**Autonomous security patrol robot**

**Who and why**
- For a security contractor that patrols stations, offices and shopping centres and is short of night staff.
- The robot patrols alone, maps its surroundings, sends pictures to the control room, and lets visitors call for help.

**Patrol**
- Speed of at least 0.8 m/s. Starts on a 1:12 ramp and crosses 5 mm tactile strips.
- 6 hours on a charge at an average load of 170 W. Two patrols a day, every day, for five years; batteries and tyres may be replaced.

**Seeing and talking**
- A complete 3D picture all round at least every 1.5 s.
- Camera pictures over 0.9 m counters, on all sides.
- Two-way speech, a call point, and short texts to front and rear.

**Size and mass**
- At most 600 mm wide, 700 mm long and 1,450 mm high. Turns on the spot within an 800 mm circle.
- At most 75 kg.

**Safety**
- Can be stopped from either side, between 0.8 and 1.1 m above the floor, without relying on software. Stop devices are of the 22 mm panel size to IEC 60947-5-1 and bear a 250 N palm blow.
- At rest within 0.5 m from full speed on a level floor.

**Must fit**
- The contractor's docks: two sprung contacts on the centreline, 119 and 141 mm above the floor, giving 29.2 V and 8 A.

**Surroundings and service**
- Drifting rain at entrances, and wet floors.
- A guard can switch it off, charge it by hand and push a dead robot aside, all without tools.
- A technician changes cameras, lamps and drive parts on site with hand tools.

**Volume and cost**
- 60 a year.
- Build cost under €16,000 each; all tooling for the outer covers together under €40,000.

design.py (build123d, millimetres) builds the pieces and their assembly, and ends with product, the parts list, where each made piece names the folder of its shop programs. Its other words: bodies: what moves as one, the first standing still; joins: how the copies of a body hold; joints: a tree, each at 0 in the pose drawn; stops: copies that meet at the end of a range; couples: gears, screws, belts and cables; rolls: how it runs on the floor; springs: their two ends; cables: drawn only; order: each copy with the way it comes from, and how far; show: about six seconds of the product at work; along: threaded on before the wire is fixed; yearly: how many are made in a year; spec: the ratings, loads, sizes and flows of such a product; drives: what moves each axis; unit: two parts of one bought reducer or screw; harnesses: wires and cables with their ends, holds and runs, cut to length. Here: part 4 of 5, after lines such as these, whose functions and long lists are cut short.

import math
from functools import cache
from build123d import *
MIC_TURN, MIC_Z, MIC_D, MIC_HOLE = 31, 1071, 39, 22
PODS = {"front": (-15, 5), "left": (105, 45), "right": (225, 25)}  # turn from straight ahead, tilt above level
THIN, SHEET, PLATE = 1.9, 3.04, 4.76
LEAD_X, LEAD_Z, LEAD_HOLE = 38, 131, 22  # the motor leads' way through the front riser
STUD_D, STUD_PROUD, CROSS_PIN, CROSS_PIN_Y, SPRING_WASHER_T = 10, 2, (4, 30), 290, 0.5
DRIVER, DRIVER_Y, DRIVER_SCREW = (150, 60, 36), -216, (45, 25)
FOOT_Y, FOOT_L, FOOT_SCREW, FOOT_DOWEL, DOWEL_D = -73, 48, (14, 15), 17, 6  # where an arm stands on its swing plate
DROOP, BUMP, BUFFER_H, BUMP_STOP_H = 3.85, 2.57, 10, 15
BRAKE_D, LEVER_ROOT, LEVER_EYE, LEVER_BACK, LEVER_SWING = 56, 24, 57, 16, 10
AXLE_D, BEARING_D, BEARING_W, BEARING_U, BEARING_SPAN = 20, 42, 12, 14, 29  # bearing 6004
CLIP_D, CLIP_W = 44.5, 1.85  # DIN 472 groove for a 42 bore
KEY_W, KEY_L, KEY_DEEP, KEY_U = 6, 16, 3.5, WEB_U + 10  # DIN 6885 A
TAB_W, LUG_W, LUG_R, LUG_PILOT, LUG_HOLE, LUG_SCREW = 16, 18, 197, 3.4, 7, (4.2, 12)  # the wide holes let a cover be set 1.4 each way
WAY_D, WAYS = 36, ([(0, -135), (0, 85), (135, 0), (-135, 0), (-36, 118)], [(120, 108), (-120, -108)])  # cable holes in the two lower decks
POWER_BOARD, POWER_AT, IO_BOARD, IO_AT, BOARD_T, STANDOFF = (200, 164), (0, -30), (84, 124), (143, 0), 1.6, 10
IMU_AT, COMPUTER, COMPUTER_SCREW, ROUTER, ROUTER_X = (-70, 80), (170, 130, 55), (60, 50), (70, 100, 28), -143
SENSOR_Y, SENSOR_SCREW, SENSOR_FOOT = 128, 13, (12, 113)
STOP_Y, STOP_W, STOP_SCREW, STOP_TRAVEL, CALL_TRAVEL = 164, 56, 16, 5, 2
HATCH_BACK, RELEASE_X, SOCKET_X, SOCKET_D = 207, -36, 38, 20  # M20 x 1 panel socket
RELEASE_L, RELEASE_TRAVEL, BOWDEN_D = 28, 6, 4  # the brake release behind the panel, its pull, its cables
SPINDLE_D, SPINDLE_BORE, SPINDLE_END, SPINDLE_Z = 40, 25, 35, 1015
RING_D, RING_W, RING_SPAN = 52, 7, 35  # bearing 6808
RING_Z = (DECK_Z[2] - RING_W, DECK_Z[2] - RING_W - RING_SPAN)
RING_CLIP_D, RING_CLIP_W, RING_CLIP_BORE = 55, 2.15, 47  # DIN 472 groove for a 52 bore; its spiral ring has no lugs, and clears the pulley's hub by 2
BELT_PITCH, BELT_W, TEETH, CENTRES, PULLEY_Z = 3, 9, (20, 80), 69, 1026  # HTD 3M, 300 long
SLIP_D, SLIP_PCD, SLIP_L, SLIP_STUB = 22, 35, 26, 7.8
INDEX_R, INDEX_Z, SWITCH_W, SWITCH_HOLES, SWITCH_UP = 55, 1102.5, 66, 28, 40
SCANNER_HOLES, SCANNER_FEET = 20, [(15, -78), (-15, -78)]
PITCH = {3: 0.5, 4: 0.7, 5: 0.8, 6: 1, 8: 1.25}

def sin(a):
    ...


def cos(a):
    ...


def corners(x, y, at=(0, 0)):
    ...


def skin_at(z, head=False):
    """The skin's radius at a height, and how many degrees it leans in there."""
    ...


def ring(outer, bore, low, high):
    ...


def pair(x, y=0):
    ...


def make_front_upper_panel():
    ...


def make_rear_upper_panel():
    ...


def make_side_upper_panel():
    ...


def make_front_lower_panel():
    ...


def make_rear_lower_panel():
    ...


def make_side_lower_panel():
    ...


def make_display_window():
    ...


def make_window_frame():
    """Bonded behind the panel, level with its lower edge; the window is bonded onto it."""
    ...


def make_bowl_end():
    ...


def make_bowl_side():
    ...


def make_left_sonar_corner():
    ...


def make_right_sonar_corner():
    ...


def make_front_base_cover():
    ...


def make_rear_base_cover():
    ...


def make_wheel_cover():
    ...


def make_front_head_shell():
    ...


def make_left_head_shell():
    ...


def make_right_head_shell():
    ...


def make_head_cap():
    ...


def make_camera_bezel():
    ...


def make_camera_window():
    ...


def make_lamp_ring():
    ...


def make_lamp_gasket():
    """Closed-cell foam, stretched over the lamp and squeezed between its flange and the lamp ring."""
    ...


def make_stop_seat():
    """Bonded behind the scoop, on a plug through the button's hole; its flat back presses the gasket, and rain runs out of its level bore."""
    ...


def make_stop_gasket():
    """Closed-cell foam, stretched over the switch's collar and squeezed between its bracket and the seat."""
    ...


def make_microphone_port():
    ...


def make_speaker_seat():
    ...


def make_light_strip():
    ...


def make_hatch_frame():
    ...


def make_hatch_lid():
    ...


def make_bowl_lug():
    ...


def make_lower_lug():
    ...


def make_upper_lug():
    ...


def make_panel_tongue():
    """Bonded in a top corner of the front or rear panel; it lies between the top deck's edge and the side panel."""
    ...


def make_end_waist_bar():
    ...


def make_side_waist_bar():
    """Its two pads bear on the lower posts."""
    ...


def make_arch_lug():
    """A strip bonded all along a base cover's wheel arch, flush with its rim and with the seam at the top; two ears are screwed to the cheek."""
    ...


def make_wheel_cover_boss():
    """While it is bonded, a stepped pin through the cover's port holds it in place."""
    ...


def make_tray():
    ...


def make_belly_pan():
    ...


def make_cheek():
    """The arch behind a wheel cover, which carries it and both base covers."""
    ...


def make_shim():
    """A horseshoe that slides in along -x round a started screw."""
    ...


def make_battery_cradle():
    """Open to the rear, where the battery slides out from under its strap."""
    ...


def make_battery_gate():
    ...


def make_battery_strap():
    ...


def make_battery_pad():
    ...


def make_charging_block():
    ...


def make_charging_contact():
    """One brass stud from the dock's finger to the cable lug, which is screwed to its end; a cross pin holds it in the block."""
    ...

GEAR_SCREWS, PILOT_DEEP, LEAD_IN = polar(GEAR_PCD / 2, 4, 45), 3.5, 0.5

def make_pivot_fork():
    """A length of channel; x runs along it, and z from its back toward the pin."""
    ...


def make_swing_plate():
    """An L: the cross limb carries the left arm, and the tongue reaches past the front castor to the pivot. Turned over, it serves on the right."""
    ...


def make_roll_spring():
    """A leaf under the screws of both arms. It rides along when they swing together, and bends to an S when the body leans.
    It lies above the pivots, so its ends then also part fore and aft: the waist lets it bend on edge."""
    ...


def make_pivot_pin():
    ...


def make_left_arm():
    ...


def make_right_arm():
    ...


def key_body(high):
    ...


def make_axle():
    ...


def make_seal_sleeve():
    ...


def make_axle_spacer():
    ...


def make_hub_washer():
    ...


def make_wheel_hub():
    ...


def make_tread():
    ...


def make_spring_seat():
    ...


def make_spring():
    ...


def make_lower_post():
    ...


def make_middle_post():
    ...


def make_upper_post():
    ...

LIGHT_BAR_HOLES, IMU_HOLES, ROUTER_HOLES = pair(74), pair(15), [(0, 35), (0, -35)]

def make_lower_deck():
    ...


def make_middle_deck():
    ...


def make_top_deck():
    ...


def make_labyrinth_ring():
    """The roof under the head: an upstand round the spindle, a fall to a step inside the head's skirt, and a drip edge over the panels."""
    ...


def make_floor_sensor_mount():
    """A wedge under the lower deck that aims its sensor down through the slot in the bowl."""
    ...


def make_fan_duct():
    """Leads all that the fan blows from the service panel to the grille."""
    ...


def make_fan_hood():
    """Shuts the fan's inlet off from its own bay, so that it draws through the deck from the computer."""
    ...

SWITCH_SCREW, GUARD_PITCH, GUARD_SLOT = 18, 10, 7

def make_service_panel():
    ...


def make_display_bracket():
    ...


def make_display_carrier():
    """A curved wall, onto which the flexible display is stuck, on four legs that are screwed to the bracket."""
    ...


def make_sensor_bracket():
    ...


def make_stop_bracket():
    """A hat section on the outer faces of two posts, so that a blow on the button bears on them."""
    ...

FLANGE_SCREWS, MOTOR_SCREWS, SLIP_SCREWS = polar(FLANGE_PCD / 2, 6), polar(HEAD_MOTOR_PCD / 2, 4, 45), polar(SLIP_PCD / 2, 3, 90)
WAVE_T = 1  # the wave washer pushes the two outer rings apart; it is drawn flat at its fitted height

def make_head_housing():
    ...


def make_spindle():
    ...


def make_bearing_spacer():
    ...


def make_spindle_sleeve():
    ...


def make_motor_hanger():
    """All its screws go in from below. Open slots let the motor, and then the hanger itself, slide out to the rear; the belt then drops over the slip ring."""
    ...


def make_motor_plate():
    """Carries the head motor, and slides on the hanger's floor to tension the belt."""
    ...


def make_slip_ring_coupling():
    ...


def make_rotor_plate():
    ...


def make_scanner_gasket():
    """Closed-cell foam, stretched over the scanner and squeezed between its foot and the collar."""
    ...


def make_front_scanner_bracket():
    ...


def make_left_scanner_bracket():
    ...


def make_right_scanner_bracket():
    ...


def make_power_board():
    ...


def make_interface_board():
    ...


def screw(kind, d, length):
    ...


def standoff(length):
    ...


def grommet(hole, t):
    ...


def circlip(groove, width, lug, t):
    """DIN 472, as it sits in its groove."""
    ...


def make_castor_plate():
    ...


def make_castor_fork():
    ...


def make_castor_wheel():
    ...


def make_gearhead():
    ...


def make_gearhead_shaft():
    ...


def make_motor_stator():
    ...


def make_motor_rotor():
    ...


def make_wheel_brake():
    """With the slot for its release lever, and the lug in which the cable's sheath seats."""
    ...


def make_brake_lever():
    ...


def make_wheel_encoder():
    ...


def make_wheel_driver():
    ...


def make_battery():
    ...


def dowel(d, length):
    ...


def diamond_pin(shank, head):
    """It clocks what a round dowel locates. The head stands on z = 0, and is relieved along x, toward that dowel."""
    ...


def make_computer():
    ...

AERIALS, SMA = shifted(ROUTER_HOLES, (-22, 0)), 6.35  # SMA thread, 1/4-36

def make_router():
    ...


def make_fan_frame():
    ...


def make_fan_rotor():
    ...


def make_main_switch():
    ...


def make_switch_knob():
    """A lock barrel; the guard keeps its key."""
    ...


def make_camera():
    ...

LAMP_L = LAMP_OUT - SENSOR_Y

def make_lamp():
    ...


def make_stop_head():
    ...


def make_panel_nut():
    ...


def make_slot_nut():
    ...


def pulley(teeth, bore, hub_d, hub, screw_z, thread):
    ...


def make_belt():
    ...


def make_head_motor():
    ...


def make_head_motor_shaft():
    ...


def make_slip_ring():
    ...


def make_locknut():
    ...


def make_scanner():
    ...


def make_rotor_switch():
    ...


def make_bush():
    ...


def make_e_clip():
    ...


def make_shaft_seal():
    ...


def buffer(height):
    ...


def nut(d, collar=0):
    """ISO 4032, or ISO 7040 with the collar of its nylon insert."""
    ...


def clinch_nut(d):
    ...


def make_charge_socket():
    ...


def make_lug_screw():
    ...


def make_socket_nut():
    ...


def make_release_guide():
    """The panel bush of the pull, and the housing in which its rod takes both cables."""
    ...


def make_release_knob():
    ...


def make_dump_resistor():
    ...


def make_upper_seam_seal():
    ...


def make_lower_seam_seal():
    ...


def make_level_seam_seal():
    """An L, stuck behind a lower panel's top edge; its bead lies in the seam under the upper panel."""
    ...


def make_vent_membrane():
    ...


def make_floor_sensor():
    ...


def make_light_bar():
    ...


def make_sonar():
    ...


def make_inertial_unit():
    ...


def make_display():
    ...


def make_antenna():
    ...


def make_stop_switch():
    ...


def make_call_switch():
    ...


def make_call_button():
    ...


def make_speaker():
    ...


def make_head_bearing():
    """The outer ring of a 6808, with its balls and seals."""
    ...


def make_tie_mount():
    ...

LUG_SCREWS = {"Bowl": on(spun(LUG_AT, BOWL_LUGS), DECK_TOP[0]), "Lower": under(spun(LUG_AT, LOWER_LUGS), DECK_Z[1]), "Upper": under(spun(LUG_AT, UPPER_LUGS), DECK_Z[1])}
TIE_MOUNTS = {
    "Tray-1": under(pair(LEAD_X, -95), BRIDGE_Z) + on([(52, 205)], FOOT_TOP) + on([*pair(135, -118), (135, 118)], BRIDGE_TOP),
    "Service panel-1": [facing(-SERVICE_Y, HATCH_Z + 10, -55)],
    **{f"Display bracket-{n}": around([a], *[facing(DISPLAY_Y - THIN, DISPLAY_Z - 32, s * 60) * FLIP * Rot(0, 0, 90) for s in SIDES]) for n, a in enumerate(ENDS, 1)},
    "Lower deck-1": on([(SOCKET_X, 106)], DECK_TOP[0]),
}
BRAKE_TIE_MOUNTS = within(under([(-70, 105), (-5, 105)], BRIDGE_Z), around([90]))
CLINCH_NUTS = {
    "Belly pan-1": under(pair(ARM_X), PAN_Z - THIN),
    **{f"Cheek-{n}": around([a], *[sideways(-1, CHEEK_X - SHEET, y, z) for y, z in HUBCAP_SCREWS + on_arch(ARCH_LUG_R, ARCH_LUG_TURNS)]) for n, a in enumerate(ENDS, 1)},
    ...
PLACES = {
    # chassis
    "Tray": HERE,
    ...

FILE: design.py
SCREWS = {  # on the chassis, the drives and the head, those without a lock nut go in with medium thread locker; the contact screws go in dry
    ("ISO7380", 3, 6): ("Board screw", "Display screw", "Sensor screw", "Slip ring screw"),
    ("ISO7380", 3, 8): ("Bowl unit screw", "Floor sensor screw", "Inertial unit screw", "Head motor screw", "Scanner screw", "Resistor screw"),
    ("ISO7380", 3, 10): ("Cap screw",),
    ("ISO7380", 3, 20): ("Network hub screw",),
    ("ISO7380", 4, 8): ("Cradle screw", "Service screw", "Switch screw", "Display foot screw", "Slot screw", "Scanner foot screw", "Sensor bracket screw"),
    ("ISO7380", 4, 10): ("Driver screw", "Case screw", "Rotor screw", "Top deck screw", "Tension screw"),
    ("ISO7380", 4, 12): ("Arch screw", "Ring screw"),
    ("ISO7380", 4, 35): ("Fan screw",),
    ("ISO7380", 5, 8): ("Pan screw", "Strap screw", "Gate screw"),
    ("ISO7380", 5, 12): ("Housing screw",),
    ("ISO7380", 5, 14): ("Cheek screw",),
    ("ISO7380", 5, 16): ("Block screw",),
    ("ISO7380", 5, 20): ("Seat screw",),
    ("ISO7380", 6, 16): ("Castor screw",),
    ("ISO7380", 6, 20): ("Post foot screw", "Post head screw"),
    ("ISO4762", 4, 20): ("Wheel cover screw",),
    ("ISO4762", 5, 10): ("Contact screw",),
    ("ISO4762", 5, 60): ("Gearhead screw",),
    ("ISO4762", 6, 40): ("Arm screw",),
    ("ISO4762", 8, 20): ("Hub screw",),
    ("ISO10642", 4, 10): ("Panel screw", "Shell screw"),
    ("ISO10642", 6, 20): ("Fork screw",),
    ("ISO4026", 3, 4): ("Motor set screw",),
    ("ISO4026", 4, 4): ("Head set screw",),
}
SCREW_OF = {name: size for size, names in SCREWS.items() for name in names}


def placed(name, piece=None):
    piece = screw(*SCREW_OF[name]) if piece is None else piece
    return [place * piece for place in PLACES[name]]


if __name__ == "__main__":
    assembly = Compound(children=[
        *placed("Tray", make_tray()),  # Tray
        *placed("Belly pan", make_belly_pan()),  # Belly pan
        *placed("Pan screw"),  # Pan screw
        *placed("Cheek", make_cheek()),  # Cheek
        *placed("Cheek screw"),  # Cheek screw
        *placed("Cheek nut", clinch_nut(5)),  # Cheek nut
        *placed("Shim", make_shim()),  # Shim
        *placed("Clinch nut", clinch_nut(4)),  # Clinch nut
        *placed("Castor plate", make_castor_plate()),  # Castor plate
        *placed("Castor fork", make_castor_fork()),  # Castor fork
        *placed("Castor wheel", make_castor_wheel()),  # Castor wheel
        *placed("Castor screw"),  # Castor screw
        *placed("Lock nut", nut(6, 1.8)),  # Lock nut
        *placed("Lead grommet", grommet(LEAD_HOLE, PLATE)),  # Lead grommet
        *placed("Wheel driver", make_wheel_driver()),  # Wheel driver
        *placed("Driver screw"),  # Driver screw
        *placed("Battery cradle", make_battery_cradle()),  # Battery cradle
        *placed("Cradle screw"),  # Cradle screw
        *placed("Battery pad", make_battery_pad()),  # Battery pad
        *placed("Battery", make_battery()),  # Battery
        *placed("Battery strap", make_battery_strap()),  # Battery strap
        *placed("Strap screw"),  # Strap screw
        *placed("Battery gate", make_battery_gate()),  # Battery gate
        *placed("Gate screw"),  # Gate screw
        *placed("Terminal nut", nut(6, 1.8)),  # Terminal nut
        *placed("Charging block", make_charging_block()),  # Charging block
        *placed("Block screw"),  # Block screw
        *placed("Charging contact", make_charging_contact()),  # Charging contact
        *placed("Contact pin", ring(CROSS_PIN[0], 2.4, 0, CROSS_PIN[1])),  # Contact pin
        *placed("Contact washer", ring(10, 5.3, 0, SPRING_WASHER_T)),  # Contact washer
        *placed("Contact screw"),  # Contact screw
        *placed("Tie mount", make_tie_mount()),  # Tie mount
        *placed("Pivot fork", make_pivot_fork()),  # Pivot fork
        *placed("Fork screw"),  # Fork screw
        *placed("Fork dowel", dowel(DOWEL_D, 10)),  # Fork dowel
        *placed("Fork diamond pin", diamond_pin(6, 4)),  # Fork diamond pin
        *placed("Swing plate", make_swing_plate()),  # Swing plate
        *placed("Roll spring", make_roll_spring()),  # Roll spring
        *placed("Arm dowel", dowel(DOWEL_D, 20)),  # Arm dowel
        *placed("Arm diamond pin", diamond_pin(10, 8)),  # Arm diamond pin
        *placed("Arm screw"),  # Arm screw
        *placed("Pivot pin", make_pivot_pin()),  # Pivot pin
        *placed("E-clip", make_e_clip()),  # E-clip
        *placed("Left arm", make_left_arm()),  # Left arm
        *placed("Right arm", make_right_arm()),  # Right arm
        *placed("Bush", make_bush()),  # Bush
        *placed("Spring seat", make_spring_seat()),  # Spring seat
        *placed("Seat screw"),  # Seat screw
        *placed("Spring", make_spring()),  # Spring
        *placed("Bump stop", buffer(BUMP_STOP_H)),  # Bump stop
        *placed("Buffer", buffer(BUFFER_H)),  # Buffer
        *placed("Axle", make_axle()),  # Axle
        *placed("Axle bearing inner", ring(27, AXLE_D, 0, BEARING_W)),  # Axle bearing inner
        *placed("Axle bearing outer", ring(BEARING_D, 27.1, 0, BEARING_W)),  # Axle bearing outer
        *placed("Axle spacer", make_axle_spacer()),  # Axle spacer
        *placed("Arm circlip", circlip(CLIP_D, 4.1, 5.9, 1.75)),  # Arm circlip
        *placed("Shaft seal", make_shaft_seal()),  # Shaft seal
        *placed("Seal sleeve", make_seal_sleeve()),  # Seal sleeve
        *placed("Axle key", key_body(KEY_W)),  # Axle key
        *placed("Wheel hub", make_wheel_hub()),  # Wheel hub
        *placed("Tread", make_tread()),  # Tread
        *placed("Hub washer", make_hub_washer()),  # Hub washer
        *placed("Hub screw"),  # Hub screw
        *placed("Gearhead", make_gearhead()),  # Gearhead
        *placed("Gearhead shaft", make_gearhead_shaft()),  # Gearhead shaft
        *placed("Motor stator", make_motor_stator()),  # Motor stator
        *placed("Motor rotor", make_motor_rotor()),  # Motor rotor
        *placed("Wheel brake", make_wheel_brake()),  # Wheel brake
        *placed("Brake lever", make_brake_lever()),  # Brake lever

        *placed("Wheel encoder", make_wheel_encoder()),  # Wheel encoder
        *placed("Gearhead screw"),  # Gearhead screw
        *placed("Lower post", make_lower_post()),  # Lower post
        *placed("Middle post", make_middle_post()),  # Middle post
        *placed("Upper post", make_upper_post()),  # Upper post
        *placed("Post foot screw"),  # Post foot screw
        *placed("Post head screw"),  # Post head screw
        *placed("Lower deck", make_lower_deck()),  # Lower deck
        *placed("Middle deck", make_middle_deck()),  # Middle deck
        *placed("Top deck", make_top_deck()),  # Top deck
        *placed("Service panel", make_service_panel()),  # Service panel
        *placed("Deck grommet", grommet(WAY_D, SHEET)),  # Deck grommet
        *placed("Floor sensor", make_floor_sensor()),  # Floor sensor
        *placed("Floor sensor mount", make_floor_sensor_mount()),  # Floor sensor mount
        *placed("Mount insert", ring(4, 3, -5, 0)),  # Mount insert
        *placed("Floor sensor screw"),  # Floor sensor screw
        *placed("Light bar", make_light_bar()),  # Light bar
        *placed("Bowl unit screw"),  # Bowl unit screw
        *placed("Inertial unit", make_inertial_unit()),  # Inertial unit
        *placed("Inertial unit screw"),  # Inertial unit screw
        *placed("Dump resistor", make_dump_resistor()),  # Dump resistor
        *placed("Resistor screw"),  # Resistor screw
        *placed("Board standoff", standoff(STANDOFF)),  # Board standoff
        *placed("Power board", make_power_board()),  # Power board
        *placed("Interface board", make_interface_board()),  # Interface board
        *placed("Board screw"),  # Board screw
        *placed("Service screw"),  # Service screw
        *placed("Fan frame", make_fan_frame()),  # Fan frame
        *placed("Fan rotor", make_fan_rotor()),  # Fan rotor
        *placed("Fan screw"),  # Fan screw
        *placed("Fan duct", make_fan_duct()),  # Fan duct
        *placed("Fan hood", make_fan_hood()),  # Fan hood
        *placed("Hood insert", ring(5, 4, -6, 0)),  # Hood insert
        *placed("Charge socket", make_charge_socket()),  # Charge socket
        *placed("Socket nut", make_socket_nut()),  # Socket nut
        *placed("Release guide", make_release_guide()),  # Release guide
        *placed("Release knob", make_release_knob()),  # Release knob
        *placed("Release nut", nut(8)),  # Release nut
        *placed("Hatch sensor", ring(6, 0, -28, 0)),  # Hatch sensor
        *placed("Hatch sensor nut", nut(6)),  # Hatch sensor nut
        *placed("Main switch", make_main_switch()),  # Main switch
        *placed("Switch knob", make_switch_knob()),  # Switch knob
        *placed("Switch screw"),  # Switch screw
        *placed("Computer", make_computer()),  # Computer
        *placed("Router", make_router()),  # Router
        *placed("Case screw"),  # Case screw
        *placed("Antenna", make_antenna()),  # Antenna
        *placed("Display bracket", make_display_bracket()),  # Display bracket
        *placed("Display foot screw"),  # Display foot screw
        *placed("Display carrier", make_display_carrier()),  # Display carrier
        *placed("Carrier insert", ring(4, 3, -5, 0)),  # Carrier insert
        *placed("Display", make_display()),  # Display
        *placed("Display screw"),  # Display screw
        *placed("Sensor bracket", make_sensor_bracket()),  # Sensor bracket
        *placed("Camera", make_camera()),  # Camera
        *placed("Lamp", make_lamp()),  # Lamp
        *placed("Lamp lens", ring(23, 0, LAMP_L - 6, LAMP_L - 2)),  # Lamp lens
        *placed("Lamp gasket", make_lamp_gasket()),  # Lamp gasket
        *placed("Sensor screw"),  # Sensor screw
        *placed("Top deck screw"),  # Top deck screw
        *placed("Sensor bracket screw"),  # Sensor bracket screw
        *placed("Stop bracket", make_stop_bracket()),  # Stop bracket
        *placed("Slot nut", make_slot_nut()),  # Slot nut
        *placed("Slot screw"),  # Slot screw
        *placed("Stop switch", make_stop_switch()),  # Stop switch
        *placed("Stop button", make_stop_head()),  # Stop button
        *placed("Stop gasket", make_stop_gasket()),  # Stop gasket
        *placed("Panel nut", make_panel_nut()),  # Panel nut
        *placed("Head housing", make_head_housing()),  # Head housing
        *placed("Spindle", make_spindle()),  # Spindle
        *placed("Motor hanger", make_motor_hanger()),  # Motor hanger
        *placed("Rotor plate", make_rotor_plate()),  # Rotor plate
        *placed("Housing screw"),  # Housing screw
        *placed("Head bearing inner", ring(44.2, SPINDLE_D, 0, RING_W)),  # Head bearing inner
        *placed("Head bearing outer", make_head_bearing()),  # Head bearing outer
        *placed("Bearing spacer", make_bearing_spacer()),  # Bearing spacer
        *placed("Head circlip", ring(RING_CLIP_D, RING_CLIP_BORE, 0, 2)),  # Head circlip
        *placed("Wave washer", ring(RING_D - 0.3, RING_D - 4, 0, WAVE_T)),  # Wave washer
        *placed("Spindle sleeve", make_spindle_sleeve()),  # Spindle sleeve
        *placed("Head pulley", pulley(TEETH[1], SPINDLE_END, 43, (13, RING_Z[1] - PULLEY_Z), 16.5, 4)),  # Head pulley
        *placed("Head set screw"),  # Head set screw
        *placed("Locknut", make_locknut()),  # Locknut
        *placed("Head motor", make_head_motor()),  # Head motor
        *placed("Head motor shaft", make_head_motor_shaft()),  # Head motor shaft
        *placed("Head motor screw"),  # Head motor screw
        *placed("Motor plate", make_motor_plate()),  # Motor plate
        *placed("Tension screw"),  # Tension screw
        *placed("Motor pulley", pulley(TEETH[0], 6, 14, (-7, 0), -3.5, 3)),  # Motor pulley
        *placed("Motor set screw"),  # Motor set screw
        *placed("Belt", make_belt()),  # Belt
        *placed("Slip ring", make_slip_ring()),  # Slip ring
        *placed("Slip ring rotor", ring(SLIP_STUB, 0, 4.1, SLIP_L + 8)),  # Slip ring rotor
        *placed("Slip ring screw"),  # Slip ring screw
        *placed("Slip ring coupling", make_slip_ring_coupling()),  # Slip ring coupling
        *placed("Index sensor", ring(6, 0, -28, 0)),  # Index sensor
        *placed("Index nut", nut(6)),  # Index nut
        *placed("Index magnet", ring(6, 0, 0, 3)),  # Index magnet
        *placed("Labyrinth ring", make_labyrinth_ring()),  # Labyrinth ring
        *placed("Ring screw"),  # Ring screw
        *placed("Rotor screw"),  # Rotor screw
        *placed("Rotor standoff", standoff(SWITCH_UP)),  # Rotor standoff
        *placed("Network hub", make_rotor_switch()),  # Network hub
        *placed("Network hub screw"),  # Network hub screw
        *placed("Front scanner bracket", make_front_scanner_bracket()),  # Front scanner bracket
        *placed("Front head shell", make_front_head_shell()),  # Front head shell
        *placed("Left scanner bracket", make_left_scanner_bracket()),  # Left scanner bracket
        *placed("Left head shell", make_left_head_shell()),  # Left head shell
        *placed("Right scanner bracket", make_right_scanner_bracket()),  # Right scanner bracket
        *placed("Right head shell", make_right_head_shell()),  # Right head shell
        *placed("Scanner", make_scanner()),  # Scanner
        *placed("Scanner gasket", make_scanner_gasket()),  # Scanner gasket
        *placed("Scanner screw"),  # Scanner screw
        *placed("Scanner foot screw"),  # Scanner foot screw
        *placed("Shell screw"),  # Shell screw
        *placed("Insert", ring(4, 3, -5, 0)),  # Insert
        *placed("Head cap", make_head_cap()),  # Head cap
        *placed("Cap screw"),  # Cap screw
        *placed("Front upper panel", make_front_upper_panel()),  # Front upper panel
        *placed("Front lower panel", make_front_lower_panel()),  # Front lower panel
        *placed("Rear upper panel", make_rear_upper_panel()),  # Rear upper panel
        *placed("Rear lower panel", make_rear_lower_panel()),  # Rear lower panel
        *placed("Side upper panel", make_side_upper_panel()),  # Side upper panel
        *placed("Side lower panel", make_side_lower_panel()),  # Side lower panel
        *placed("Panel screw"),  # Panel screw
        *placed("Display window", make_display_window()),  # Display window
        *placed("Window frame", make_window_frame()),  # Window frame
        *placed("Bowl end", make_bowl_end()),  # Bowl end
        *placed("Bowl side", make_bowl_side()),  # Bowl side
        *placed("Light strip", make_light_strip()),  # Light strip
        *placed("Left sonar corner", make_left_sonar_corner()),  # Left sonar corner
        *placed("Right sonar corner", make_right_sonar_corner()),  # Right sonar corner
        *placed("End waist bar", make_end_waist_bar()),  # End waist bar
        *placed("Side waist bar", make_side_waist_bar()),  # Side waist bar
        *placed("Sonar", make_sonar()),  # Sonar
        *placed("Bowl lug", make_bowl_lug()),  # Bowl lug
        *placed("Lower lug", make_lower_lug()),  # Lower lug
        *placed("Upper lug", make_upper_lug()),  # Upper lug
        *placed("Panel tongue", make_panel_tongue()),  # Panel tongue
        *placed("Bowl lug screw", make_lug_screw()),  # Bowl lug screw
        *placed("Lower lug screw", make_lug_screw()),  # Lower lug screw
        *placed("Upper lug screw", make_lug_screw()),  # Upper lug screw
        *placed("Lamp ring", make_lamp_ring()),  # Lamp ring
        *placed("Stop seat", make_stop_seat()),  # Stop seat
        *placed("Vent membrane", make_vent_membrane()),  # Vent membrane
        *placed("Upper seam seal", make_upper_seam_seal()),  # Upper seam seal
        *placed("Lower seam seal", make_lower_seam_seal()),  # Lower seam seal
        *placed("Level seam seal", make_level_seam_seal()),  # Level seam seal
        *placed("Camera bezel", make_camera_bezel()),  # Camera bezel
        *placed("Camera window", make_camera_window()),  # Camera window
        *placed("Microphone port", make_microphone_port()),  # Microphone port
        *placed("Microphone", ring(9.7, 0, -4.5, 0)),  # Microphone
        *placed("Speaker seat", make_speaker_seat()),  # Speaker seat
        *placed("Speaker", make_speaker()),  # Speaker
        *placed("Call switch", make_call_switch()),  # Call switch
        *placed("Call button", make_call_button()),  # Call button
        *placed("Hatch frame", make_hatch_frame()),  # Hatch frame
        *placed("Hatch lid", make_hatch_lid()),  # Hatch lid
        *placed("Hatch magnet", ring(6, 0, 0, 3)),  # Hatch magnet
        *placed("Front base cover", make_front_base_cover()),  # Front base cover
        *placed("Rear base cover", make_rear_base_cover()),  # Rear base cover
        *placed("Arch lug", make_arch_lug()),  # Arch lug
        *placed("Arch screw"),  # Arch screw
        *placed("Wheel cover", make_wheel_cover()),  # Wheel cover
        *placed("Wheel cover boss", make_wheel_cover_boss()),  # Wheel cover boss
        *placed("Wheel cover screw"),  # Wheel cover screw
    ])


# ---------------------------------------------------------------- Parts list
WHITE, BLACK, DARK = "white paint", "black paint", "black plastic"
STEEL, COLD_STEEL, ALU_SHEET, ALU, ALU_PROFILE = "mild steel S235", "steel DC01", "aluminium 5052-H32", "aluminium 6061-T6", "aluminium 6063-T6"
MADE = {
    ("ABS", WHITE): [*(f"{face} {tier} panel" for face in ("Front", "Rear", "Side") for tier in ("upper", "lower")), "Bowl end", "Bowl side", "Front base cover", "Rear base cover"],
    ("ABS", BLACK): ["Wheel cover"],
    ("PA12", DARK): ["Window frame", "Floor sensor mount", "Fan duct", "Fan hood", "Display carrier"],
    ("ASA", "white plastic"): ["Head cap"],
    ("acrylic", "#a4a4b0 plastic"): ["Display window"],  # tinted, and the text shines through
    ("acrylic", "#101014 plastic"): ["Camera window"],  # smoked, and the camera sees through it
    ("resin", "#bcd6f2 plastic"): ["Light strip"],  # opal, and lit from behind
    ("PA12", WHITE): ["Left sonar corner", "Right sonar corner", "Camera bezel", "Lamp ring", "Hatch frame", "Hatch lid"],
    ("PA12", BLACK): ["Front head shell", "Left head shell", "Right head shell", "Microphone port", "Labyrinth ring", "Stop seat"],
    ("PA12", "white plastic"): ["Bowl lug", "Lower lug", "Upper lug", "Arch lug", "Wheel cover boss", "Speaker seat", "Panel tongue", "End waist bar", "Side waist bar"],
    (STEEL, BLACK): ["Tray", "Cheek"],
    (STEEL, "zinc steel"): ["Stop bracket", "Battery gate", "Hub washer"],
    (COLD_STEEL, BLACK): ["Belly pan"],
    (COLD_STEEL, "zinc steel"): ["Battery cradle", "Battery strap", "Service panel", "Display bracket", "Sensor bracket", "Shim"],
    (ALU_SHEET, "aluminium"): ["Lower deck", "Middle deck", "Top deck", "Rotor plate", "Motor hanger", "Motor plate", "Front scanner bracket", "Left scanner bracket", "Right scanner bracket"],
    (ALU, BLACK): ["Swing plate", "Pivot fork"],
    (ALU, "aluminium"): ["Left arm", "Right arm", "Wheel hub", "Head housing", "Spindle", "Bearing spacer", "Spindle sleeve"],
    (ALU_PROFILE, "aluminium"): ["Lower post", "Middle post", "Upper post"],
    ("steel C45", "steel"): ["Axle", "Axle spacer"],
    ("stainless steel 303", "stainless steel"): ["Pivot pin"],
    ("stainless steel 420", "stainless steel"): ["Seal sleeve"],
    ("spring steel", "steel"): ["Spring"],
    ("spring steel", "zinc steel"): ["Roll spring"],
    ("brass C360", "nickel"): ["Charging contact"],
    ("acetal (POM)", DARK): ["Charging block", "Spring seat"],
    ("TPU", DARK): ["Tread"],
    ("foam", "black foam"): ["Battery pad", "Scanner gasket", "Lamp gasket", "Stop gasket"],
    ("rubber", "black rubber"): ["Slip ring coupling"],
    ("FR4", "green plastic"): ["Power board", "Interface board"],
}
MATERIAL = {name: material for (material, _), names in MADE.items() for name in names}


def tapped(points, d, start, end, male=False, pitch=None):
    return [{"male": male, "d": d, "pitch": pitch or PITCH[d], "from": [x, y, start], "to": [x, y, end]} for x, y in points]


def radial_thread(d, z, inner, outer):
    return [{"male": False, "d": d, "pitch": PITCH[d], "from": [0, -outer, z], "to": [0, -inner, z]}]


def bought(name, finish, grams, threads=None, **words):
    return {"bought": name, "finish": finish, "grams": grams, **({"threads": threads} if threads else {}), **words}


ON_AXIS = [(0, 0)]
CASTOR = "swivel castor 75 x 25, polyurethane, 100 high, 24 offset, 75 kg"
WHEEL_MOTOR = "brushless gear motor 24 V 100 W 3000 rpm, 30:1 planetary gearbox, spring brake 24 V 5 W 0.25 N m with a self-returning hand release lever, 1000-line encoder"
HEAD_MOTOR = "brushless gear motor 36 mm 24 V 15 W, built-in driver 12 to 32 V, 10:1 planetary gearbox, ball bearings, encoder"
HEAD_BEARING = "thin section bearing 40 x 52 x 7, radial, 3.4 kN"
SLIP_RING = "capsule slip ring 22 mm, fibre brushes for 100 million turns, 12 ways 2 A, 100 Mbit/s"
STOP, CALL_SWITCH = "emergency stop switch 22 mm, short body, 30 mm head, latching, 2 NC, IP65", "stainless push button 22 mm, wide bezel, momentary, 1 NO"
MAIN_SWITCH, AXIAL_FAN, LED_LAMP = "key-operated rotary battery switch 32 V 100 A, with detents, key removable on and off", "axial fan 120 mm with brushless motor, 12 V 3 W", "flanged LED spot lamp 40 mm, 10 to 32 V 3 W, IP65"
RELEASE_PULL, CHARGE_SOCKET = "panel pull knob for two Bowden cables, spring return, M8 bush", "circular panel socket 20 mm, 2 poles 20 A"
HALL_SWITCH = bought("Hall switch M6 x 28, 5 V", "stainless steel", 6, tapped(ON_AXIS, 6, 0, -28, True))
BOUGHT = {
    "Castor plate": bought(CASTOR, "zinc steel", 153),
    "Castor fork": bought(CASTOR, "zinc steel", 194),
    "Castor wheel": bought(CASTOR, "dark grey plastic", 87),
    "Lead grommet": bought("rubber grommet for a 22 mm hole, 5 mm panel", "black rubber", 2, material="rubber", flexible=True),
    "Deck grommet": bought("rubber grommet for a 36 mm hole, 3 mm panel", "black rubber", 3, material="rubber", flexible=True),
    "Wheel driver": bought("dual brushless motor driver 18 to 50 V, 2 x 10 A, two safe-torque-off inputs 10 to 30 V, RS-485", "aluminium", 420, tapped(corners(*DRIVER_SCREW), 4, 0, 8)),
    "Battery": bought("LiFePO4 battery 25.6 V 50 Ah, with protection board, thermistor, 25 A fuse and XT90 socket", "dark grey plastic", 15000),
    "Tie mount": bought("self-adhesive cable tie mount 19 x 19", "white plastic", 1, material="PA6"),
    "Terminal nut": {"bought": "ISO7040 M6"},
    "Lock nut": {"bought": "ISO7040 M6"},
    "Hood insert": {"bought": "INSERT M4x6"},
    "Mount insert": {"bought": "INSERT M3x5"},
    "Carrier insert": {"bought": "INSERT M3x5"},
    "Fork dowel": {"bought": "ISO2338 6x10"},
    "Arm dowel": {"bought": "ISO2338 6x20"},
    "Fork diamond pin": bought("diamond locating pin, hardened and ground, shank 4 p6 x 6, head 5.95 x 4", "stainless steel", 1.2),
    "Arm diamond pin": bought("diamond locating pin, hardened and ground, shank 4 p6 x 10, head 5.95 x 8", "stainless steel", 2.1),
    "Contact washer": {"bought": "DIN137 M5"},
    "Contact pin": bought("slotted spring pin ISO8752 4 x 30", "stainless steel", 2),
    **{f"{tier} lug screw": bought("pan head tapping screw 4.2 x 13 with captive washer 12 x 1, ISO 10510", "zinc steel", 2.5, tapped(ON_AXIS, LUG_SCREW[0], 0, -LUG_SCREW[1], True, -1.4)) for tier in LUG_SCREWS},
    "Clinch nut": {"bought": "CLINCH M4"},
    "Cheek nut": {"bought": "CLINCH M5"},
    "Release nut": {"bought": "ISO4032 M8"},
    "Hatch sensor nut": {"bought": "ISO4032 M6"},
    "Index nut": {"bought": "ISO4032 M6"},
    "E-clip": {"bought": "DIN6799 9"},
    "Bush": bought("PTFE-lined flanged bush 12 x 14 x 12", "bronze", 5),
    "Bump stop": bought("rubber bump stop 16 x 15, stud M4 x 6", "black rubber", 6, tapped(ON_AXIS, 4, 0, -6, True), material="rubber"),
    "Buffer": bought("rubber bump stop 16 x 10, stud M4 x 6", "black rubber", 5, tapped(ON_AXIS, 4, 0, -6, True), material="rubber"),
    "Axle bearing inner": {"bought": "BEARING 6004"},
    "Axle bearing outer": {"bought": "BEARING 6004"},
    "Arm circlip": bought("bore circlip DIN 472 42 x 1.75", "blackened steel", 5, material="spring steel"),
    "Head circlip": bought("bore circlip 52 x 2, spiral type without lugs", "stainless steel", 9, material="spring steel"),
    "Shaft seal": bought("rotary shaft seal 25 x 35 x 7, type A, nbr", "black rubber", 6, material="rubber NBR"),
    "Axle key": bought("parallel key DIN6885 A 6 x 6 x 16, steel C45", "steel", 4),
    "Gearhead": bought(WHEEL_MOTOR, "steel", 560, tapped(GEAR_SCREWS, 5, 0, -14)),
    "Gearhead shaft": bought(WHEEL_MOTOR, "steel", 290),
    "Motor stator": bought(WHEEL_MOTOR, BLACK, 680),
    "Motor rotor": bought(WHEEL_MOTOR, "steel", 220),
    "Wheel brake": bought(WHEEL_MOTOR, "zinc steel", 350),
    "Brake lever": bought(WHEEL_MOTOR, "zinc steel", 7),
    "Wheel encoder": bought(WHEEL_MOTOR, DARK, 40),
    "Floor sensor": bought("multi-zone time-of-flight sensor, 60 degree field, 5 V, serial", DARK, 20, tapped(pair(SENSOR_SCREW), 3, 0, 6)),
    "Light bar": bought("addressable RGB LED bar 5 V 3 W", "white plastic", 60, tapped(LIGHT_BAR_HOLES, 3, 0, -6)),
    "Sonar": bought("sealed ultrasonic sensor 18 mm, 5 V, one-wire echo", "white plastic", 8),
    "Inertial unit": bought("inertial measurement unit 5 V, serial", "aluminium", 25, tapped(IMU_HOLES, 3, 0, 6)),
    "Board standoff": bought("hexagon standoff M3 x 10, male-female", "brass", 2, tapped(ON_AXIS, 3, 0, -5, True) + tapped(ON_AXIS, 3, STANDOFF, STANDOFF - 7)),
    "Rotor standoff": bought("hexagon standoff M3 x 40, male-female", "brass", 8, tapped(ON_AXIS, 3, 0, -5, True) + tapped(ON_AXIS, 3, SWITCH_UP, SWITCH_UP - 7)),
    "Fan frame": bought(AXIAL_FAN, DARK, 95),
    "Charge socket": bought(CHARGE_SOCKET, "nickel", 16, tapped(ON_AXIS, SOCKET_D, 0, -11, True, 1)),
    "Socket nut": bought("panel nut M20 x 1", "nickel", 3, tapped(ON_AXIS, SOCKET_D, 0, -3, pitch=1)),
    "Release guide": bought(RELEASE_PULL, "zinc steel", 30, tapped(ON_AXIS, 8, 0, 11, True)),
    "Release knob": bought(RELEASE_PULL, "yellow plastic", 8),
    "Hatch sensor": HALL_SWITCH,
    "Hatch magnet": {"bought": "MAGNET 6x3"},
    "Dump resistor": bought("aluminium-clad braking resistor 6.8 ohm, 50 W size, with leads", "aluminium", 32),
    "Upper seam seal": bought("self-adhesive EPDM T-section seam strip 8 x 3, 275 long", "black rubber", 3, material="rubber EPDM"),
    "Lower seam seal": bought("self-adhesive EPDM T-section seam strip 8 x 3, 290 long", "black rubber", 4, material="rubber EPDM"),
    "Level seam seal": bought("self-adhesive EPDM L-section seam strip 4 x 3, 340 long", "light grey rubber", 3, material="rubber EPDM"),
    "Vent membrane": bought("self-adhesive water-tight ePTFE vent membrane 86 x 38", DARK, 1, flexible=True),
    "Fan rotor": bought(AXIAL_FAN, DARK, 60),
    "Main switch": bought(MAIN_SWITCH, DARK, 130, tapped(pair(SWITCH_SCREW), 4, 0, -8) + tapped(pair(13), 6, -30, -42, True)),
    "Switch knob": bought(MAIN_SWITCH, "chrome", 28),
    "Computer": bought("passively cooled industrial computer 9 to 36 V 60 W, with line output and a biased, preamplified stereo microphone input", "dark grey paint", 1900, tapped(corners(*COMPUTER_SCREW), 4, 0, 8)),
    "Router": bought("LTE and Wi-Fi router 12 V 6 W", "aluminium", 240, tapped(ROUTER_HOLES, 4, 0, 8) + tapped(AERIALS, SMA, ROUTER[2], ROUTER[2] + 6, True, 0.706)),
    "Antenna": bought("rod antenna, SMA", DARK, 15, tapped(ON_AXIS, SMA, 0, 7, pitch=0.706)),  # screws straight onto the router's socket
    "Display": bought("flexible self-adhesive LED matrix display 240 x 64, 10 to 32 V 5 W, serial", DARK, 80),
    "Camera": bought("USB wide-angle camera 5 V", DARK, 60, tapped(pair(SENSOR_SCREW), 3, 0, 6)),
    "Lamp": bought(LED_LAMP, "aluminium", 85, tapped(pair(SENSOR_SCREW), 3, 0, 6)),
    "Lamp lens": bought(LED_LAMP, "white plastic", 2),
    "Slot nut": bought("T-slot nut M4, slot 6", "zinc steel", 3, tapped(ON_AXIS, 4, 1.2, -3.4)),
    "Stop switch": bought(STOP, DARK, 45, tapped(ON_AXIS, 22, 0, -14, True, 1.5)),
    "Stop button": bought(STOP, "#c0201c plastic", 12),
    "Call switch": bought(CALL_SWITCH, "#6a6c74 paint", 40, tapped(ON_AXIS, 22, 0, -14, True, 1.5)),
    "Call button": bought(CALL_SWITCH, "stainless steel", 8),
    "Panel nut": bought("panel nut M22 x 1.5", "zinc steel", 5, tapped(ON_AXIS, 22, 0, -4, pitch=1.5)),
    "Head bearing inner": bought(HEAD_BEARING, "steel", 13),
    "Head bearing outer": bought(HEAD_BEARING, "steel", 20),
    "Wave washer": bought("wave spring washer 48 x 51.7 x 0.3, 50 N at 1 mm", "steel", 1, flexible=True),
    "Head pulley": bought("timing pulley 80-3M-09, bore 35", "aluminium", 135, radial_thread(4, 16.5, SPINDLE_END / 2, 21.5)),
    "Motor pulley": bought("timing pulley 20-3M-09, bore 6", "aluminium", 11, radial_thread(3, -3.5, 3, 7)),
    "Locknut": bought("shaft locknut KM7, M35 x 1.5", "steel", 53, tapped(ON_AXIS, SPINDLE_END, 0, -8, pitch=1.5)),
    "Head motor": bought(HEAD_MOTOR, "steel", 370, tapped(MOTOR_SCREWS, 3, 0, -7)),
    "Head motor shaft": bought(HEAD_MOTOR, "steel", 8),
    "Belt": bought("timing belt HTD 300-3M-09", "black rubber", 7, material="rubber"),
    "Slip ring": bought(SLIP_RING, DARK, 20),
    "Slip ring rotor": bought(SLIP_RING, DARK, 5),
    "Index sensor": HALL_SWITCH,
    "Index magnet": {"bought": "MAGNET 6x3"},
    "Network hub": bought("four-port Ethernet hub 12 V, passes supply to its ports", "aluminium", 80),
    "Scanner": bought("2D laser scanner 270 degrees, 12 V 4 W, Ethernet", DARK, 130, tapped(pair(SCANNER_HOLES), 3, 0, 6)),
    "Insert": {"bought": "INSERT M3x5"},
    "Microphone": bought("electret microphone 9.7 mm, with leads", DARK, 1),
    "Speaker": bought("small loudspeaker 36 x 5.5, 8 ohm, 2 W", DARK, 9),
    **{name: {"bought": f"{kind} M{d}x{length}"} for name, (kind, d, length) in SCREW_OF.items()},
}
BOUGHT["Panel screw"]["finish"] = BOUGHT["Cap screw"]["finish"] = "stainless steel"


def copies(name, *numbers):
    return [f"{name}-{n}" for n in numbers or range(1, len(PLACES[name]) + 1)]


def share(k, of, *names):
    """The k-th of `of` equal shares of each piece's copies."""
    return [c for name in names for n in [len(PLACES[name]) // of] for c in copies(name)[k * n : (k + 1) * n]]


def place_of(copy):
    name, number = copy.rsplit("-", 1)
    return PLACES[name][int(number) - 1]


def listed(v):
    return [round(c, 3) + 0 for c in v]


def point(copy, *at):
    return listed((place_of(copy) * Pos(*at or (0, 0, 0))).position)


def way(copy, *along):
    return listed(Vector(point(copy, *(1000 * Vector(along or (0, 0, 1))))) / 1000 - Vector(point(copy)) / 1000)


# ---------------------------------------------------------------- Bodies, joins and joints
HANDS = ("left", "right")
ARMS = ["Left arm-1", "Right arm-1"]
HEAD_SHELLS, SCANNER_BRACKETS = ([f"{side.capitalize()} {piece}-1" for side in PODS] for piece in ("head shell", "scanner bracket"))
UPPER_PANELS = ["Front upper panel-1", "Side upper panel-1", "Rear upper panel-1", "Side upper panel-2"]
END_PANELS, BOWLS, BASE_COVERS = ["Front lower panel-1", "Rear lower panel-1"], copies("Bowl end") + copies("Bowl side"), ["Front base cover-1", "Rear base cover-1"]
GEAR_MOTOR = ("Gearhead", "Gearhead shaft", "Motor stator", "Motor rotor", "Wheel brake", "Brake lever", "Wheel encoder")
CLINCHED = list(zip(copies("Clinch nut"), [host for host, places in CLINCH_NUTS.items() for _ in places]))
CLINCHED += [(copy, "Cheek-1" if point(copy)[0] > 0 else "Cheek-2") for copy in copies("Cheek nut")]
BODIES = {
    "frame": ["Tray-1"],
    **{f"{hand} swing arm": [ARMS[k]] + copies("Roll spring")[k:] + share(
        k, 2, "Swing plate", "Bush", "Arm dowel", "Arm diamond pin", "Arm screw", "Axle bearing outer", "Arm circlip", "Shaft seal", "Gearhead", "Motor stator", "Wheel brake", "Wheel encoder", "Gearhead screw",
    ) + share(k, 4, "Spring seat", "Seat screw") for k, hand in enumerate(HANDS)},
    **{f"{hand} brake lever": share(k, 2, "Brake lever") for k, hand in enumerate(HANDS)},
    **{f"{hand} wheel": share(k, 2, "Axle", "Axle bearing inner", "Axle spacer", "Seal sleeve", "Axle key", "Wheel hub", "Tread", "Hub washer", "Hub screw", "Gearhead shaft") for k, hand in enumerate(HANDS)},
    **{f"{hand} rotor": share(k, 2, "Motor rotor") for k, hand in enumerate(HANDS)},
    **{f"{name.lower()} {n + 1}": [copy] for name in ("Castor fork", "Castor wheel", "Stop button") for n, copy in enumerate(copies(name))},
    **{name.lower(): copies(name) for name in ("Call button", "Switch knob", "Release knob", "Fan rotor")},
    "head pinion": share(0, 1, "Head motor shaft", "Motor pulley", "Motor set screw"),
    "head": HEAD_SHELLS + SCANNER_BRACKETS + [copy for copy, host in CLINCHED if host == "Rotor plate-1"] + share(
        0, 1, "Spindle", "Head bearing inner", "Spindle sleeve", "Head pulley", "Head set screw", "Locknut", "Slip ring rotor", "Slip ring coupling", "Rotor plate", "Rotor screw", "Index magnet",
        "Rotor standoff", "Network hub", "Network hub screw", "Scanner", "Scanner gasket", "Scanner screw", "Scanner foot screw", "Shell screw", "Insert", "Head cap", "Cap screw",
    ),
}


def joined(how, hosts, *names):
    """Each host with its share of the pieces named."""
    return [[copy, host, how] for k, host in enumerate(hosts) for copy in share(k, len(hosts), *names)]


JOINS = [
    *[[copy, host, "press"] for copy, host in CLINCHED],
    *joined("glue", copies("Axle"), "Hub screw"),  # thread locker
    *joined("glue", copies("Spindle"), "Locknut"),  # thread locker
    *joined("press", ARMS, "Shaft seal"),
    *joined("press", copies("Swing plate"), "Bush", "Arm dowel", "Arm diamond pin"),
    *joined("press", copies("Pivot fork"), "Fork dowel", "Fork diamond pin"),
    *joined("press", copies("Charging contact"), "Contact pin"),
    *joined("snap", ARMS, "Arm circlip"),  # circlips are set with pliers
    *joined("snap", copies("Head housing"), "Head circlip"),
    *joined("press", copies("Axle"), "Axle bearing inner"),
    *joined("overmould", copies("Wheel hub"), "Tread"),
    ["Head bearing inner-1", "Spindle-1", "press"],
    *joined("press", copies("Spindle"), "Slip ring coupling"),
    *joined("press", copies("Slip ring coupling"), "Slip ring rotor"),
    *joined("press", HEAD_SHELLS, "Insert"),  # knurled, and melted in
    *joined("press", copies("Floor sensor mount"), "Mount insert"),
    *joined("press", copies("Fan hood"), "Hood insert"),
    *joined("press", copies("Display carrier"), "Carrier insert"),
    *joined("glue", copies("Display carrier"), "Display"),
    *joined("press", copies("Scanner"), "Scanner gasket"),
    *joined("press", copies("Lamp"), "Lamp gasket"),
    *joined("press", copies("Stop switch"), "Stop gasket"),
    *joined("glue", copies("Rotor plate"), "Index magnet"),
    *[[copy, host, "glue"] for copy, host in zip(copies("Tie mount"), [host for host, places in TIE_MOUNTS.items() for _ in places] + ["Tray-1"] * len(BRAKE_TIE_MOUNTS))],
    *[[pad, host, "glue"] for pad, host in zip(copies("Battery pad"), ["Battery cradle-1", "Battery cradle-1", "Battery strap-1"])],
    *joined("glue", UPPER_PANELS, "Upper lug", "Camera bezel", "Lamp ring"),
    *joined("glue", UPPER_PANELS[::2], "Window frame", "Panel tongue", "Upper seam seal"),
    *joined("glue", UPPER_PANELS[1::2], "Stop seat", "Vent membrane"),
    *joined("glue", copies("Window frame"), "Display window"),
    *joined("glue", UPPER_PANELS[:1], "Microphone port", "Speaker seat"),
    *joined("glue", copies("Camera bezel"), "Camera window"),
    *joined("glue", copies("Microphone port"), "Microphone"),
    *joined("glue", copies("Speaker seat"), "Speaker"),
    *joined("glue", END_PANELS, "Lower lug", "Lower seam seal"),
    *joined("glue", END_PANELS + copies("Side lower panel"), "Level seam seal"),
    *joined("glue", END_PANELS[1:], "Hatch frame"),
    *joined("snap", copies("Hatch frame"), "Hatch lid"),
    *joined("glue", copies("Hatch lid"), "Hatch magnet"),
    *joined("glue", BOWLS, "Bowl lug"),
    *joined("glue", BOWLS[:2], "Light strip", "Left sonar corner", "Right sonar corner", "End waist bar"),
    *joined("glue", BOWLS[2:], "Side waist bar"),
    *joined("glue", [f"{hand} sonar corner-{n}" for n in (1, 2) for hand in ("Left", "Right")], "Sonar"),
    *joined("glue", BASE_COVERS, "Arch lug"),
    *joined("glue", copies("Wheel cover"), "Wheel cover boss"),
]


def joint(name, parent, copy, axis=None, kind="hinge", **words):
    """A body that moves on the axis of one of its pieces."""
    return {"name": name, "type": kind, "on": parent, "moves": name, "at": point(copy), "axis": axis or way(copy), **words}


ABOVE, BELOW, FRONT, REAR, LEFT, RIGHT = [0, 0, 1], [0, 0, -1], [0, -1, 0], [0, 1, 0], [1, 0, 0], [-1, 0, 0]
ACROSS = LEFT

JOINTS = [
    *[joint(f"{hand} swing arm", "frame", f"Pivot pin-{k + 1}", ACROSS, range=[-DROOP, BUMP], holds_by="load") for k, hand in enumerate(HANDS)],  # below 0 only over a dip in the floor
    *[joint(f"{hand} {part}", f"{hand} swing arm", f"Wheel hub-{k + 1}", ACROSS) for k, hand in enumerate(HANDS) for part in ("wheel", "rotor")],
    *[joint(f"{hand} brake lever", f"{hand} swing arm", copy, way(copy, *FRONT), range=[0, LEVER_SWING]) for hand, copy in zip(HANDS, copies("Brake lever"))],
    *[joint(f"castor fork {n}", "frame", f"Castor fork-{n}") for n in range(1, 5)],
    *[joint(f"castor wheel {n}", f"castor fork {n}", f"Castor wheel-{n}") for n in range(1, 5)],
    joint("head", "frame", "Head bearing inner-1"),
    joint("head pinion", "frame", "Motor pulley-1"),
    joint("fan rotor", "frame", "Fan rotor-1"),
    joint("switch knob", "frame", "Switch knob-1", range=[0, 90], holds_by=["Switch knob-1", "Main switch-1"]),
    joint("release knob", "frame", "Release knob-1", kind="slide", range=[0, RELEASE_TRAVEL]),  # it springs back when let go
    joint("call button", "frame", "Call button-1", kind="slide", range=[-CALL_TRAVEL, 0]),
    *[joint(f"stop button {n}", "frame", f"Stop button-{n}", kind="slide", range=[-STOP_TRAVEL, 0], holds_by=[f"Stop button-{n}", f"Stop switch-{n}"]) for n in (1, 2)],
]

# ---------------------------------------------------------------- Order of assembly
OUTWARD, OUTBOARD = [FRONT, LEFT, REAR, RIGHT], [LEFT, RIGHT]


def put(what, source=None, travel=60, **words):
    what = what if isinstance(what, list) else copies(what) if what in PLACES else [what]
    return {"put": what, **({"from": source, "travel": travel} if source else {}), **words}


def fit(what, along=(0, 0, 1), travel=30):
    """Copies that each go in along an axis of their own; those that share a direction share a step."""
    steps = {}
    for copy in copies(what) if isinstance(what, str) else what:
        steps.setdefault(tuple(way(copy, *along)), []).append(copy)
    return [put(group, list(source), travel) for source, group in steps.items()]


def built(name, steps, source, travel=120):
    """A sub-assembly, built on the bench and then put in."""
    return [{"group": name, "steps": steps}, put(f"@{name}", source, travel)]


def clinched(host):
    """A sheet, with its nuts pressed in."""
    return [put(host), *fit([copy for copy, sheet in CLINCHED if sheet == host], travel=4)]


def drive_steps(k):
    out, inward, own = OUTBOARD[k], OUTBOARD[1 - k], lambda *names: share(k, 2, *names)
    bearings = [put(list(rings), out, 80) for rings in zip(own("Axle bearing inner"), own("Axle bearing outer"))]
    return built(f"{HANDS[k]} drive", [
        put(ARMS[k]),
        *built(f"{HANDS[k]} axle", [put(own("Axle")), bearings[0], put(own("Axle spacer"), out, 80), bearings[1]], inward), put(own("Arm circlip"), inward),
        put(own("Shaft seal"), out), put(own("Seal sleeve"), out),
        put(own(*GEAR_MOTOR), inward), put(own("Gearhead screw"), out, 70),
        *fit(own("Axle key"), LEFT), *built(f"{HANDS[k]} wheel", [put(own("Wheel hub")), put(own("Tread"), in_place="poured")], out),  # the tread is moulded on
        put(own("Hub washer"), out), put(own("Hub screw"), out),
        put(copies("Spring seat", k + 1), ABOVE), put(copies("Seat screw", k + 1), ABOVE),
    ], ABOVE)


def swing_steps(k):
    """A drive on the dowel and the diamond pin of its swing plate."""
    return [put(share(k, 2, "Swing plate")), *fit(share(k, 2, "Bush"), BELOW), put(share(k, 2, "Arm dowel", "Arm diamond pin"), ABOVE), *drive_steps(k)]


def tier_steps(k, name, steps):
    """A deck is fitted out on the bench, with the posts that stand on it, and set on the posts below."""
    posts = [put(("Middle post", "Upper post")[k], ABOVE), *fit(share(k + 1, 3, "Post foot screw"))] if k < 2 else []
    return [*built(name.lower(), [*clinched(f"{name}-1"), *posts, *steps], ABOVE, 250), *fit(share(k, 3, "Post head screw"), travel=340)]


def board_steps(k, name):
    return [*fit(share(k, 2, "Board standoff")), put(name, ABOVE), *fit(share(k, 2, "Board screw"))]


def upper_panel_steps(k):
    out, inward = OUTWARD[k], OUTWARD[k - 2]
    steps = [put(UPPER_PANELS[k]), *([put(share(k // 2, 2, "Window frame"), inward)] if k in (0, 2) else []), *fit(share(k, 4, "Upper lug"), REAR)]
    steps += [put(share(k, 4, "Lamp ring"), inward), put(share(k, 4, "Camera bezel"), out), put(share(k, 4, "Camera window"), out)]
    if k in (0, 2):
        steps += [put(share(k // 2, 2, "Display window"), out), *fit(share(k // 2, 2, "Panel tongue"), REAR), *fit(share(k // 2, 2, "Upper seam seal"), REAR)]
    else:
        steps += [put(share(k // 2, 2, "Stop seat", "Vent membrane"), inward)]
    if k == 0:
        steps += [*fit("Microphone port", (0, -cos(MIC_LEAN), sin(MIC_LEAN))), *fit("Microphone", BELOW), *fit("Speaker seat", REAR), *fit("Speaker", BELOW)]
        steps += [*fit(["Call switch-1", "Call button-1"], travel=50), *fit(["Panel nut-3"], BELOW, 50)]
    return [*built(f"upper panel {k + 1}", steps, out, 200), *fit(share(k, 4, "Upper lug screw"))]


def bowl_steps(k):
    out = [FRONT, REAR, LEFT, RIGHT][k]
    steps = [put(BOWLS[k]), *fit(share(k, 4, "Bowl lug"), REAR), put(share(k % 2, 2, "End waist bar" if k < 2 else "Side waist bar"), [-c for c in out])]
    if k < 2:
        steps += [put(share(k, 2, "Light strip"), [-c for c in out]), put(share(k, 2, "Left sonar corner", "Right sonar corner"), BELOW), *fit(share(k, 2, "Sonar"), BELOW)]
    return [*built(f"bowl {k + 1}", steps, out, 200), *fit(share(k, 4, "Bowl lug screw"))]


def lower_panel_steps(k):
    """Front, rear, left, right."""
    steps = [put((END_PANELS + copies("Side lower panel"))[k]), put(share(k, 4, "Level seam seal"), ABOVE)]
    if k < 2:
        steps += [*fit(share(k, 2, "Lower lug", "Lower seam seal"), REAR), *[put("Hatch frame", FRONT)] * k]
    return built(f"lower panel {k + 1}", steps, [FRONT, REAR, LEFT, RIGHT][k])


def chain(steps_of, count):
    return [step for k in range(count) for step in steps_of(k)]


MIC_LEAN = skin_at(MIC_Z)[1]
ORDER = [
    put("Tray"), put("Lower post", ABOVE), *fit(share(0, 3, "Post foot screw")),
    *chain(lambda k: built(f"{HANDS[k]} fork", [put(share(k, 2, "Pivot fork")), put(share(k, 2, "Fork dowel", "Fork diamond pin"), ABOVE)], BELOW), 2), *fit("Fork screw"), *fit(copies("Lock nut")[16:]),
    *fit(copies("Spring seat", 3, 4)), *fit(copies("Seat screw", 3, 4)), *fit("Bump stop"),
    *fit("Lead grommet", travel=20), *fit(copies("Tie mount")[:6] + copies("Tie mount")[12:]), put("Wheel driver", ABOVE), *fit("Driver screw"),
    put("Spring", BELOW), *built("swing arms", [
        *swing_steps(0), put("Roll spring", ABOVE), *fit(share(0, 2, "Arm screw"), travel=50),
        *built("right swing arm", swing_steps(1), REAR, 150), *fit(share(1, 2, "Arm screw"), travel=50),
    ], BELOW, 250),
    *fit("Pivot pin", BELOW, 120), *fit("E-clip", FRONT),  # they are pinned hanging, with their springs slack; the pan's buffers then draw them up
    *chain(lambda k: built(f"{HANDS[k]} cheek", clinched(f"Cheek-{k + 1}"), OUTBOARD[k]), 2), *fit(copies("Shim")[:8], LEFT), *fit("Cheek screw"),
    *built("pan", [*clinched("Belly pan-1"), *fit("Buffer")], BELOW), *fit("Pan screw"),
    *chain(lambda k: [put(share(k, 4, "Castor plate", "Castor fork", "Castor wheel"), BELOW, 120)], 4), *fit("Castor screw", travel=120), *fit(copies("Lock nut")[:16]),
    *built("charging block", [put("Charging block"), *fit("Charging contact", travel=80), *fit("Contact pin", travel=60), *fit("Contact washer"), *fit("Contact screw")], ABOVE), *fit("Block screw"),
    put("Battery cradle", ABOVE), *fit("Cradle screw"), put(copies("Battery pad", 1, 2), ABOVE),
    *built("strap", [put("Battery strap"), put("Battery pad-3", BELOW, 300)], ABOVE, 400), *fit("Strap screw"),
    *tier_steps(0, "Lower deck", [
        put(copies("Deck grommet")[:5], ABOVE), *fit(copies("Tie mount", 12)), put("Light bar", BELOW),
        *chain(lambda k: built(f"floor sensor {k + 1}", [
            put(share(k, 4, "Floor sensor mount")), *fit(share(k, 4, "Mount insert")), *fit(share(k, 4, "Floor sensor")), *fit(share(k, 4, "Floor sensor screw")),
        ], BELOW), 4), *fit("Bowl unit screw"),
        put("Inertial unit", ABOVE), *fit("Inertial unit screw"), put("Dump resistor", ABOVE), *fit("Resistor screw"), *board_steps(0, "Power board"),
        *built("service panel", [
            *clinched("Service panel-1"), *fit(["Tie mount-7"]), put(["Fan frame-1", "Fan rotor-1"], FRONT),
            *built("hood", [put("Fan hood"), *fit("Hood insert")], FRONT), put("Fan duct", REAR), *fit("Fan screw", travel=80), *fit("Charge socket"), *fit("Socket nut", BELOW),
            *fit("Hatch sensor"), *fit("Hatch sensor nut"), put("Release guide", FRONT), *fit("Release nut"), put("Release knob", REAR),
            put(["Main switch-1", "Switch knob-1"], FRONT), *fit("Switch screw"),
        ], ABOVE), *fit(copies("Service screw", 1, 2)),
    ]),
    put("Battery", REAR, 450),  # the strap's screws are slackened for this, and drawn down after it
    put("Battery gate", ABOVE), *fit("Gate screw"), *fit("Terminal nut", travel=20),
    *tier_steps(1, "Middle deck", [
        put(copies("Deck grommet")[5:], ABOVE), put("Computer", ABOVE, 350), put("Router", ABOVE), *fit("Case screw"), *fit("Antenna"), *board_steps(1, "Interface board"),
        put(copies("Slot nut")[::2], ABOVE, 180), put(copies("Slot nut")[1::2], ABOVE, 180),
    ]),
    *chain(lambda k: built(f"{HANDS[k]} stop", [put(share(k, 2, "Stop bracket")), put(share(k, 2, "Stop switch", "Stop button"), OUTBOARD[k]), put(copies("Panel nut", k + 1), OUTBOARD[1 - k])], OUTBOARD[k]), 2),
    *fit("Slot screw"), *fit("Stop gasket", travel=50),
    *fit(copies("Shim")[8:], LEFT), *fit(copies("Service screw", 3, 4)),
    *chain(lambda k: built(f"display {k + 1}", [
        put(share(k, 2, "Display carrier")), *fit(share(k, 2, "Carrier insert")), *fit(share(k, 2, "Display"), FRONT), *fit(share(k, 2, "Display bracket"), REAR),
        *fit(share(k, 2, "Display screw") + copies("Tie mount", 8 + 2 * k, 9 + 2 * k)),
    ], ABOVE), 2), *fit("Display foot screw"),
    *tier_steps(2, "Top deck", [
        *built("head bearing", [put("Head housing"), put(share(0, 2, "Head bearing inner", "Head bearing outer"), BELOW)], BELOW), *fit("Housing screw"),
        put("Spindle", ABOVE, 120),  # a tube through the open housing backs the inner ring
        put("Spindle sleeve", BELOW, 90), put("Wave washer", BELOW, 90), put("Bearing spacer", BELOW, 90), put(share(1, 2, "Head bearing inner", "Head bearing outer"), BELOW), put("Head circlip", BELOW),
        put("Head pulley", BELOW), put("Locknut", BELOW), *fit("Head set screw"), put("Slip ring coupling", BELOW),
        put("Index sensor", BELOW), *fit("Index nut"),
        put(["Slip ring-1", "Slip ring rotor-1"], BELOW), put("Motor hanger", REAR, 220), *fit("Top deck screw"), *fit("Slip ring screw"),
        *built("head drive", [
            *clinched("Motor plate-1"), put(["Head motor-1", "Head motor shaft-1"], BELOW), *fit("Head motor screw"), *fit("Motor pulley"), *fit("Motor set screw"),
        ], REAR), put("Belt", in_place="threaded"),  # the closed belt hangs on the head pulley before the hanger slides in, and is then laid over the motor's
        *fit("Tension screw"),
        *chain(lambda k: built(f"eye {k + 1}", [
            *clinched(f"Sensor bracket-{k + 1}"), *fit(share(k, 4, "Camera")), *fit(share(k, 4, "Lamp", "Lamp lens")), *fit(share(k, 4, "Sensor screw")), *fit(share(k, 4, "Lamp gasket")),
        ], OUTWARD[k]), 4), *fit("Sensor bracket screw"),
    ]),
    put("Labyrinth ring", ABOVE), *fit("Ring screw"),
    *built("rotor", [
        *clinched("Rotor plate-1"), put("Index magnet", BELOW), *fit("Rotor standoff"),
        *chain(lambda k: built(f"scanner {k + 1}", [put(SCANNER_BRACKETS[k]), *fit(share(k, 3, "Scanner")), *fit(share(k, 3, "Scanner screw"), travel=12)], ABOVE), 3), *fit("Scanner foot screw", travel=12),
    ], ABOVE), *fit("Rotor screw"), put("Network hub", ABOVE), *fit("Network hub screw"), *fit("Scanner gasket", travel=50),
    *chain(lambda k: built(f"head shell {k + 1}", [put(HEAD_SHELLS[k]), *fit(share(k, 3, "Insert"))], way(f"Scanner-{k + 1}"), 200), 3), *fit("Shell screw"),
    put("Head cap", ABOVE), *fit("Cap screw"),
    *chain(bowl_steps, 4), *[step for k in (0, 2, 1, 3) for step in upper_panel_steps(k)],
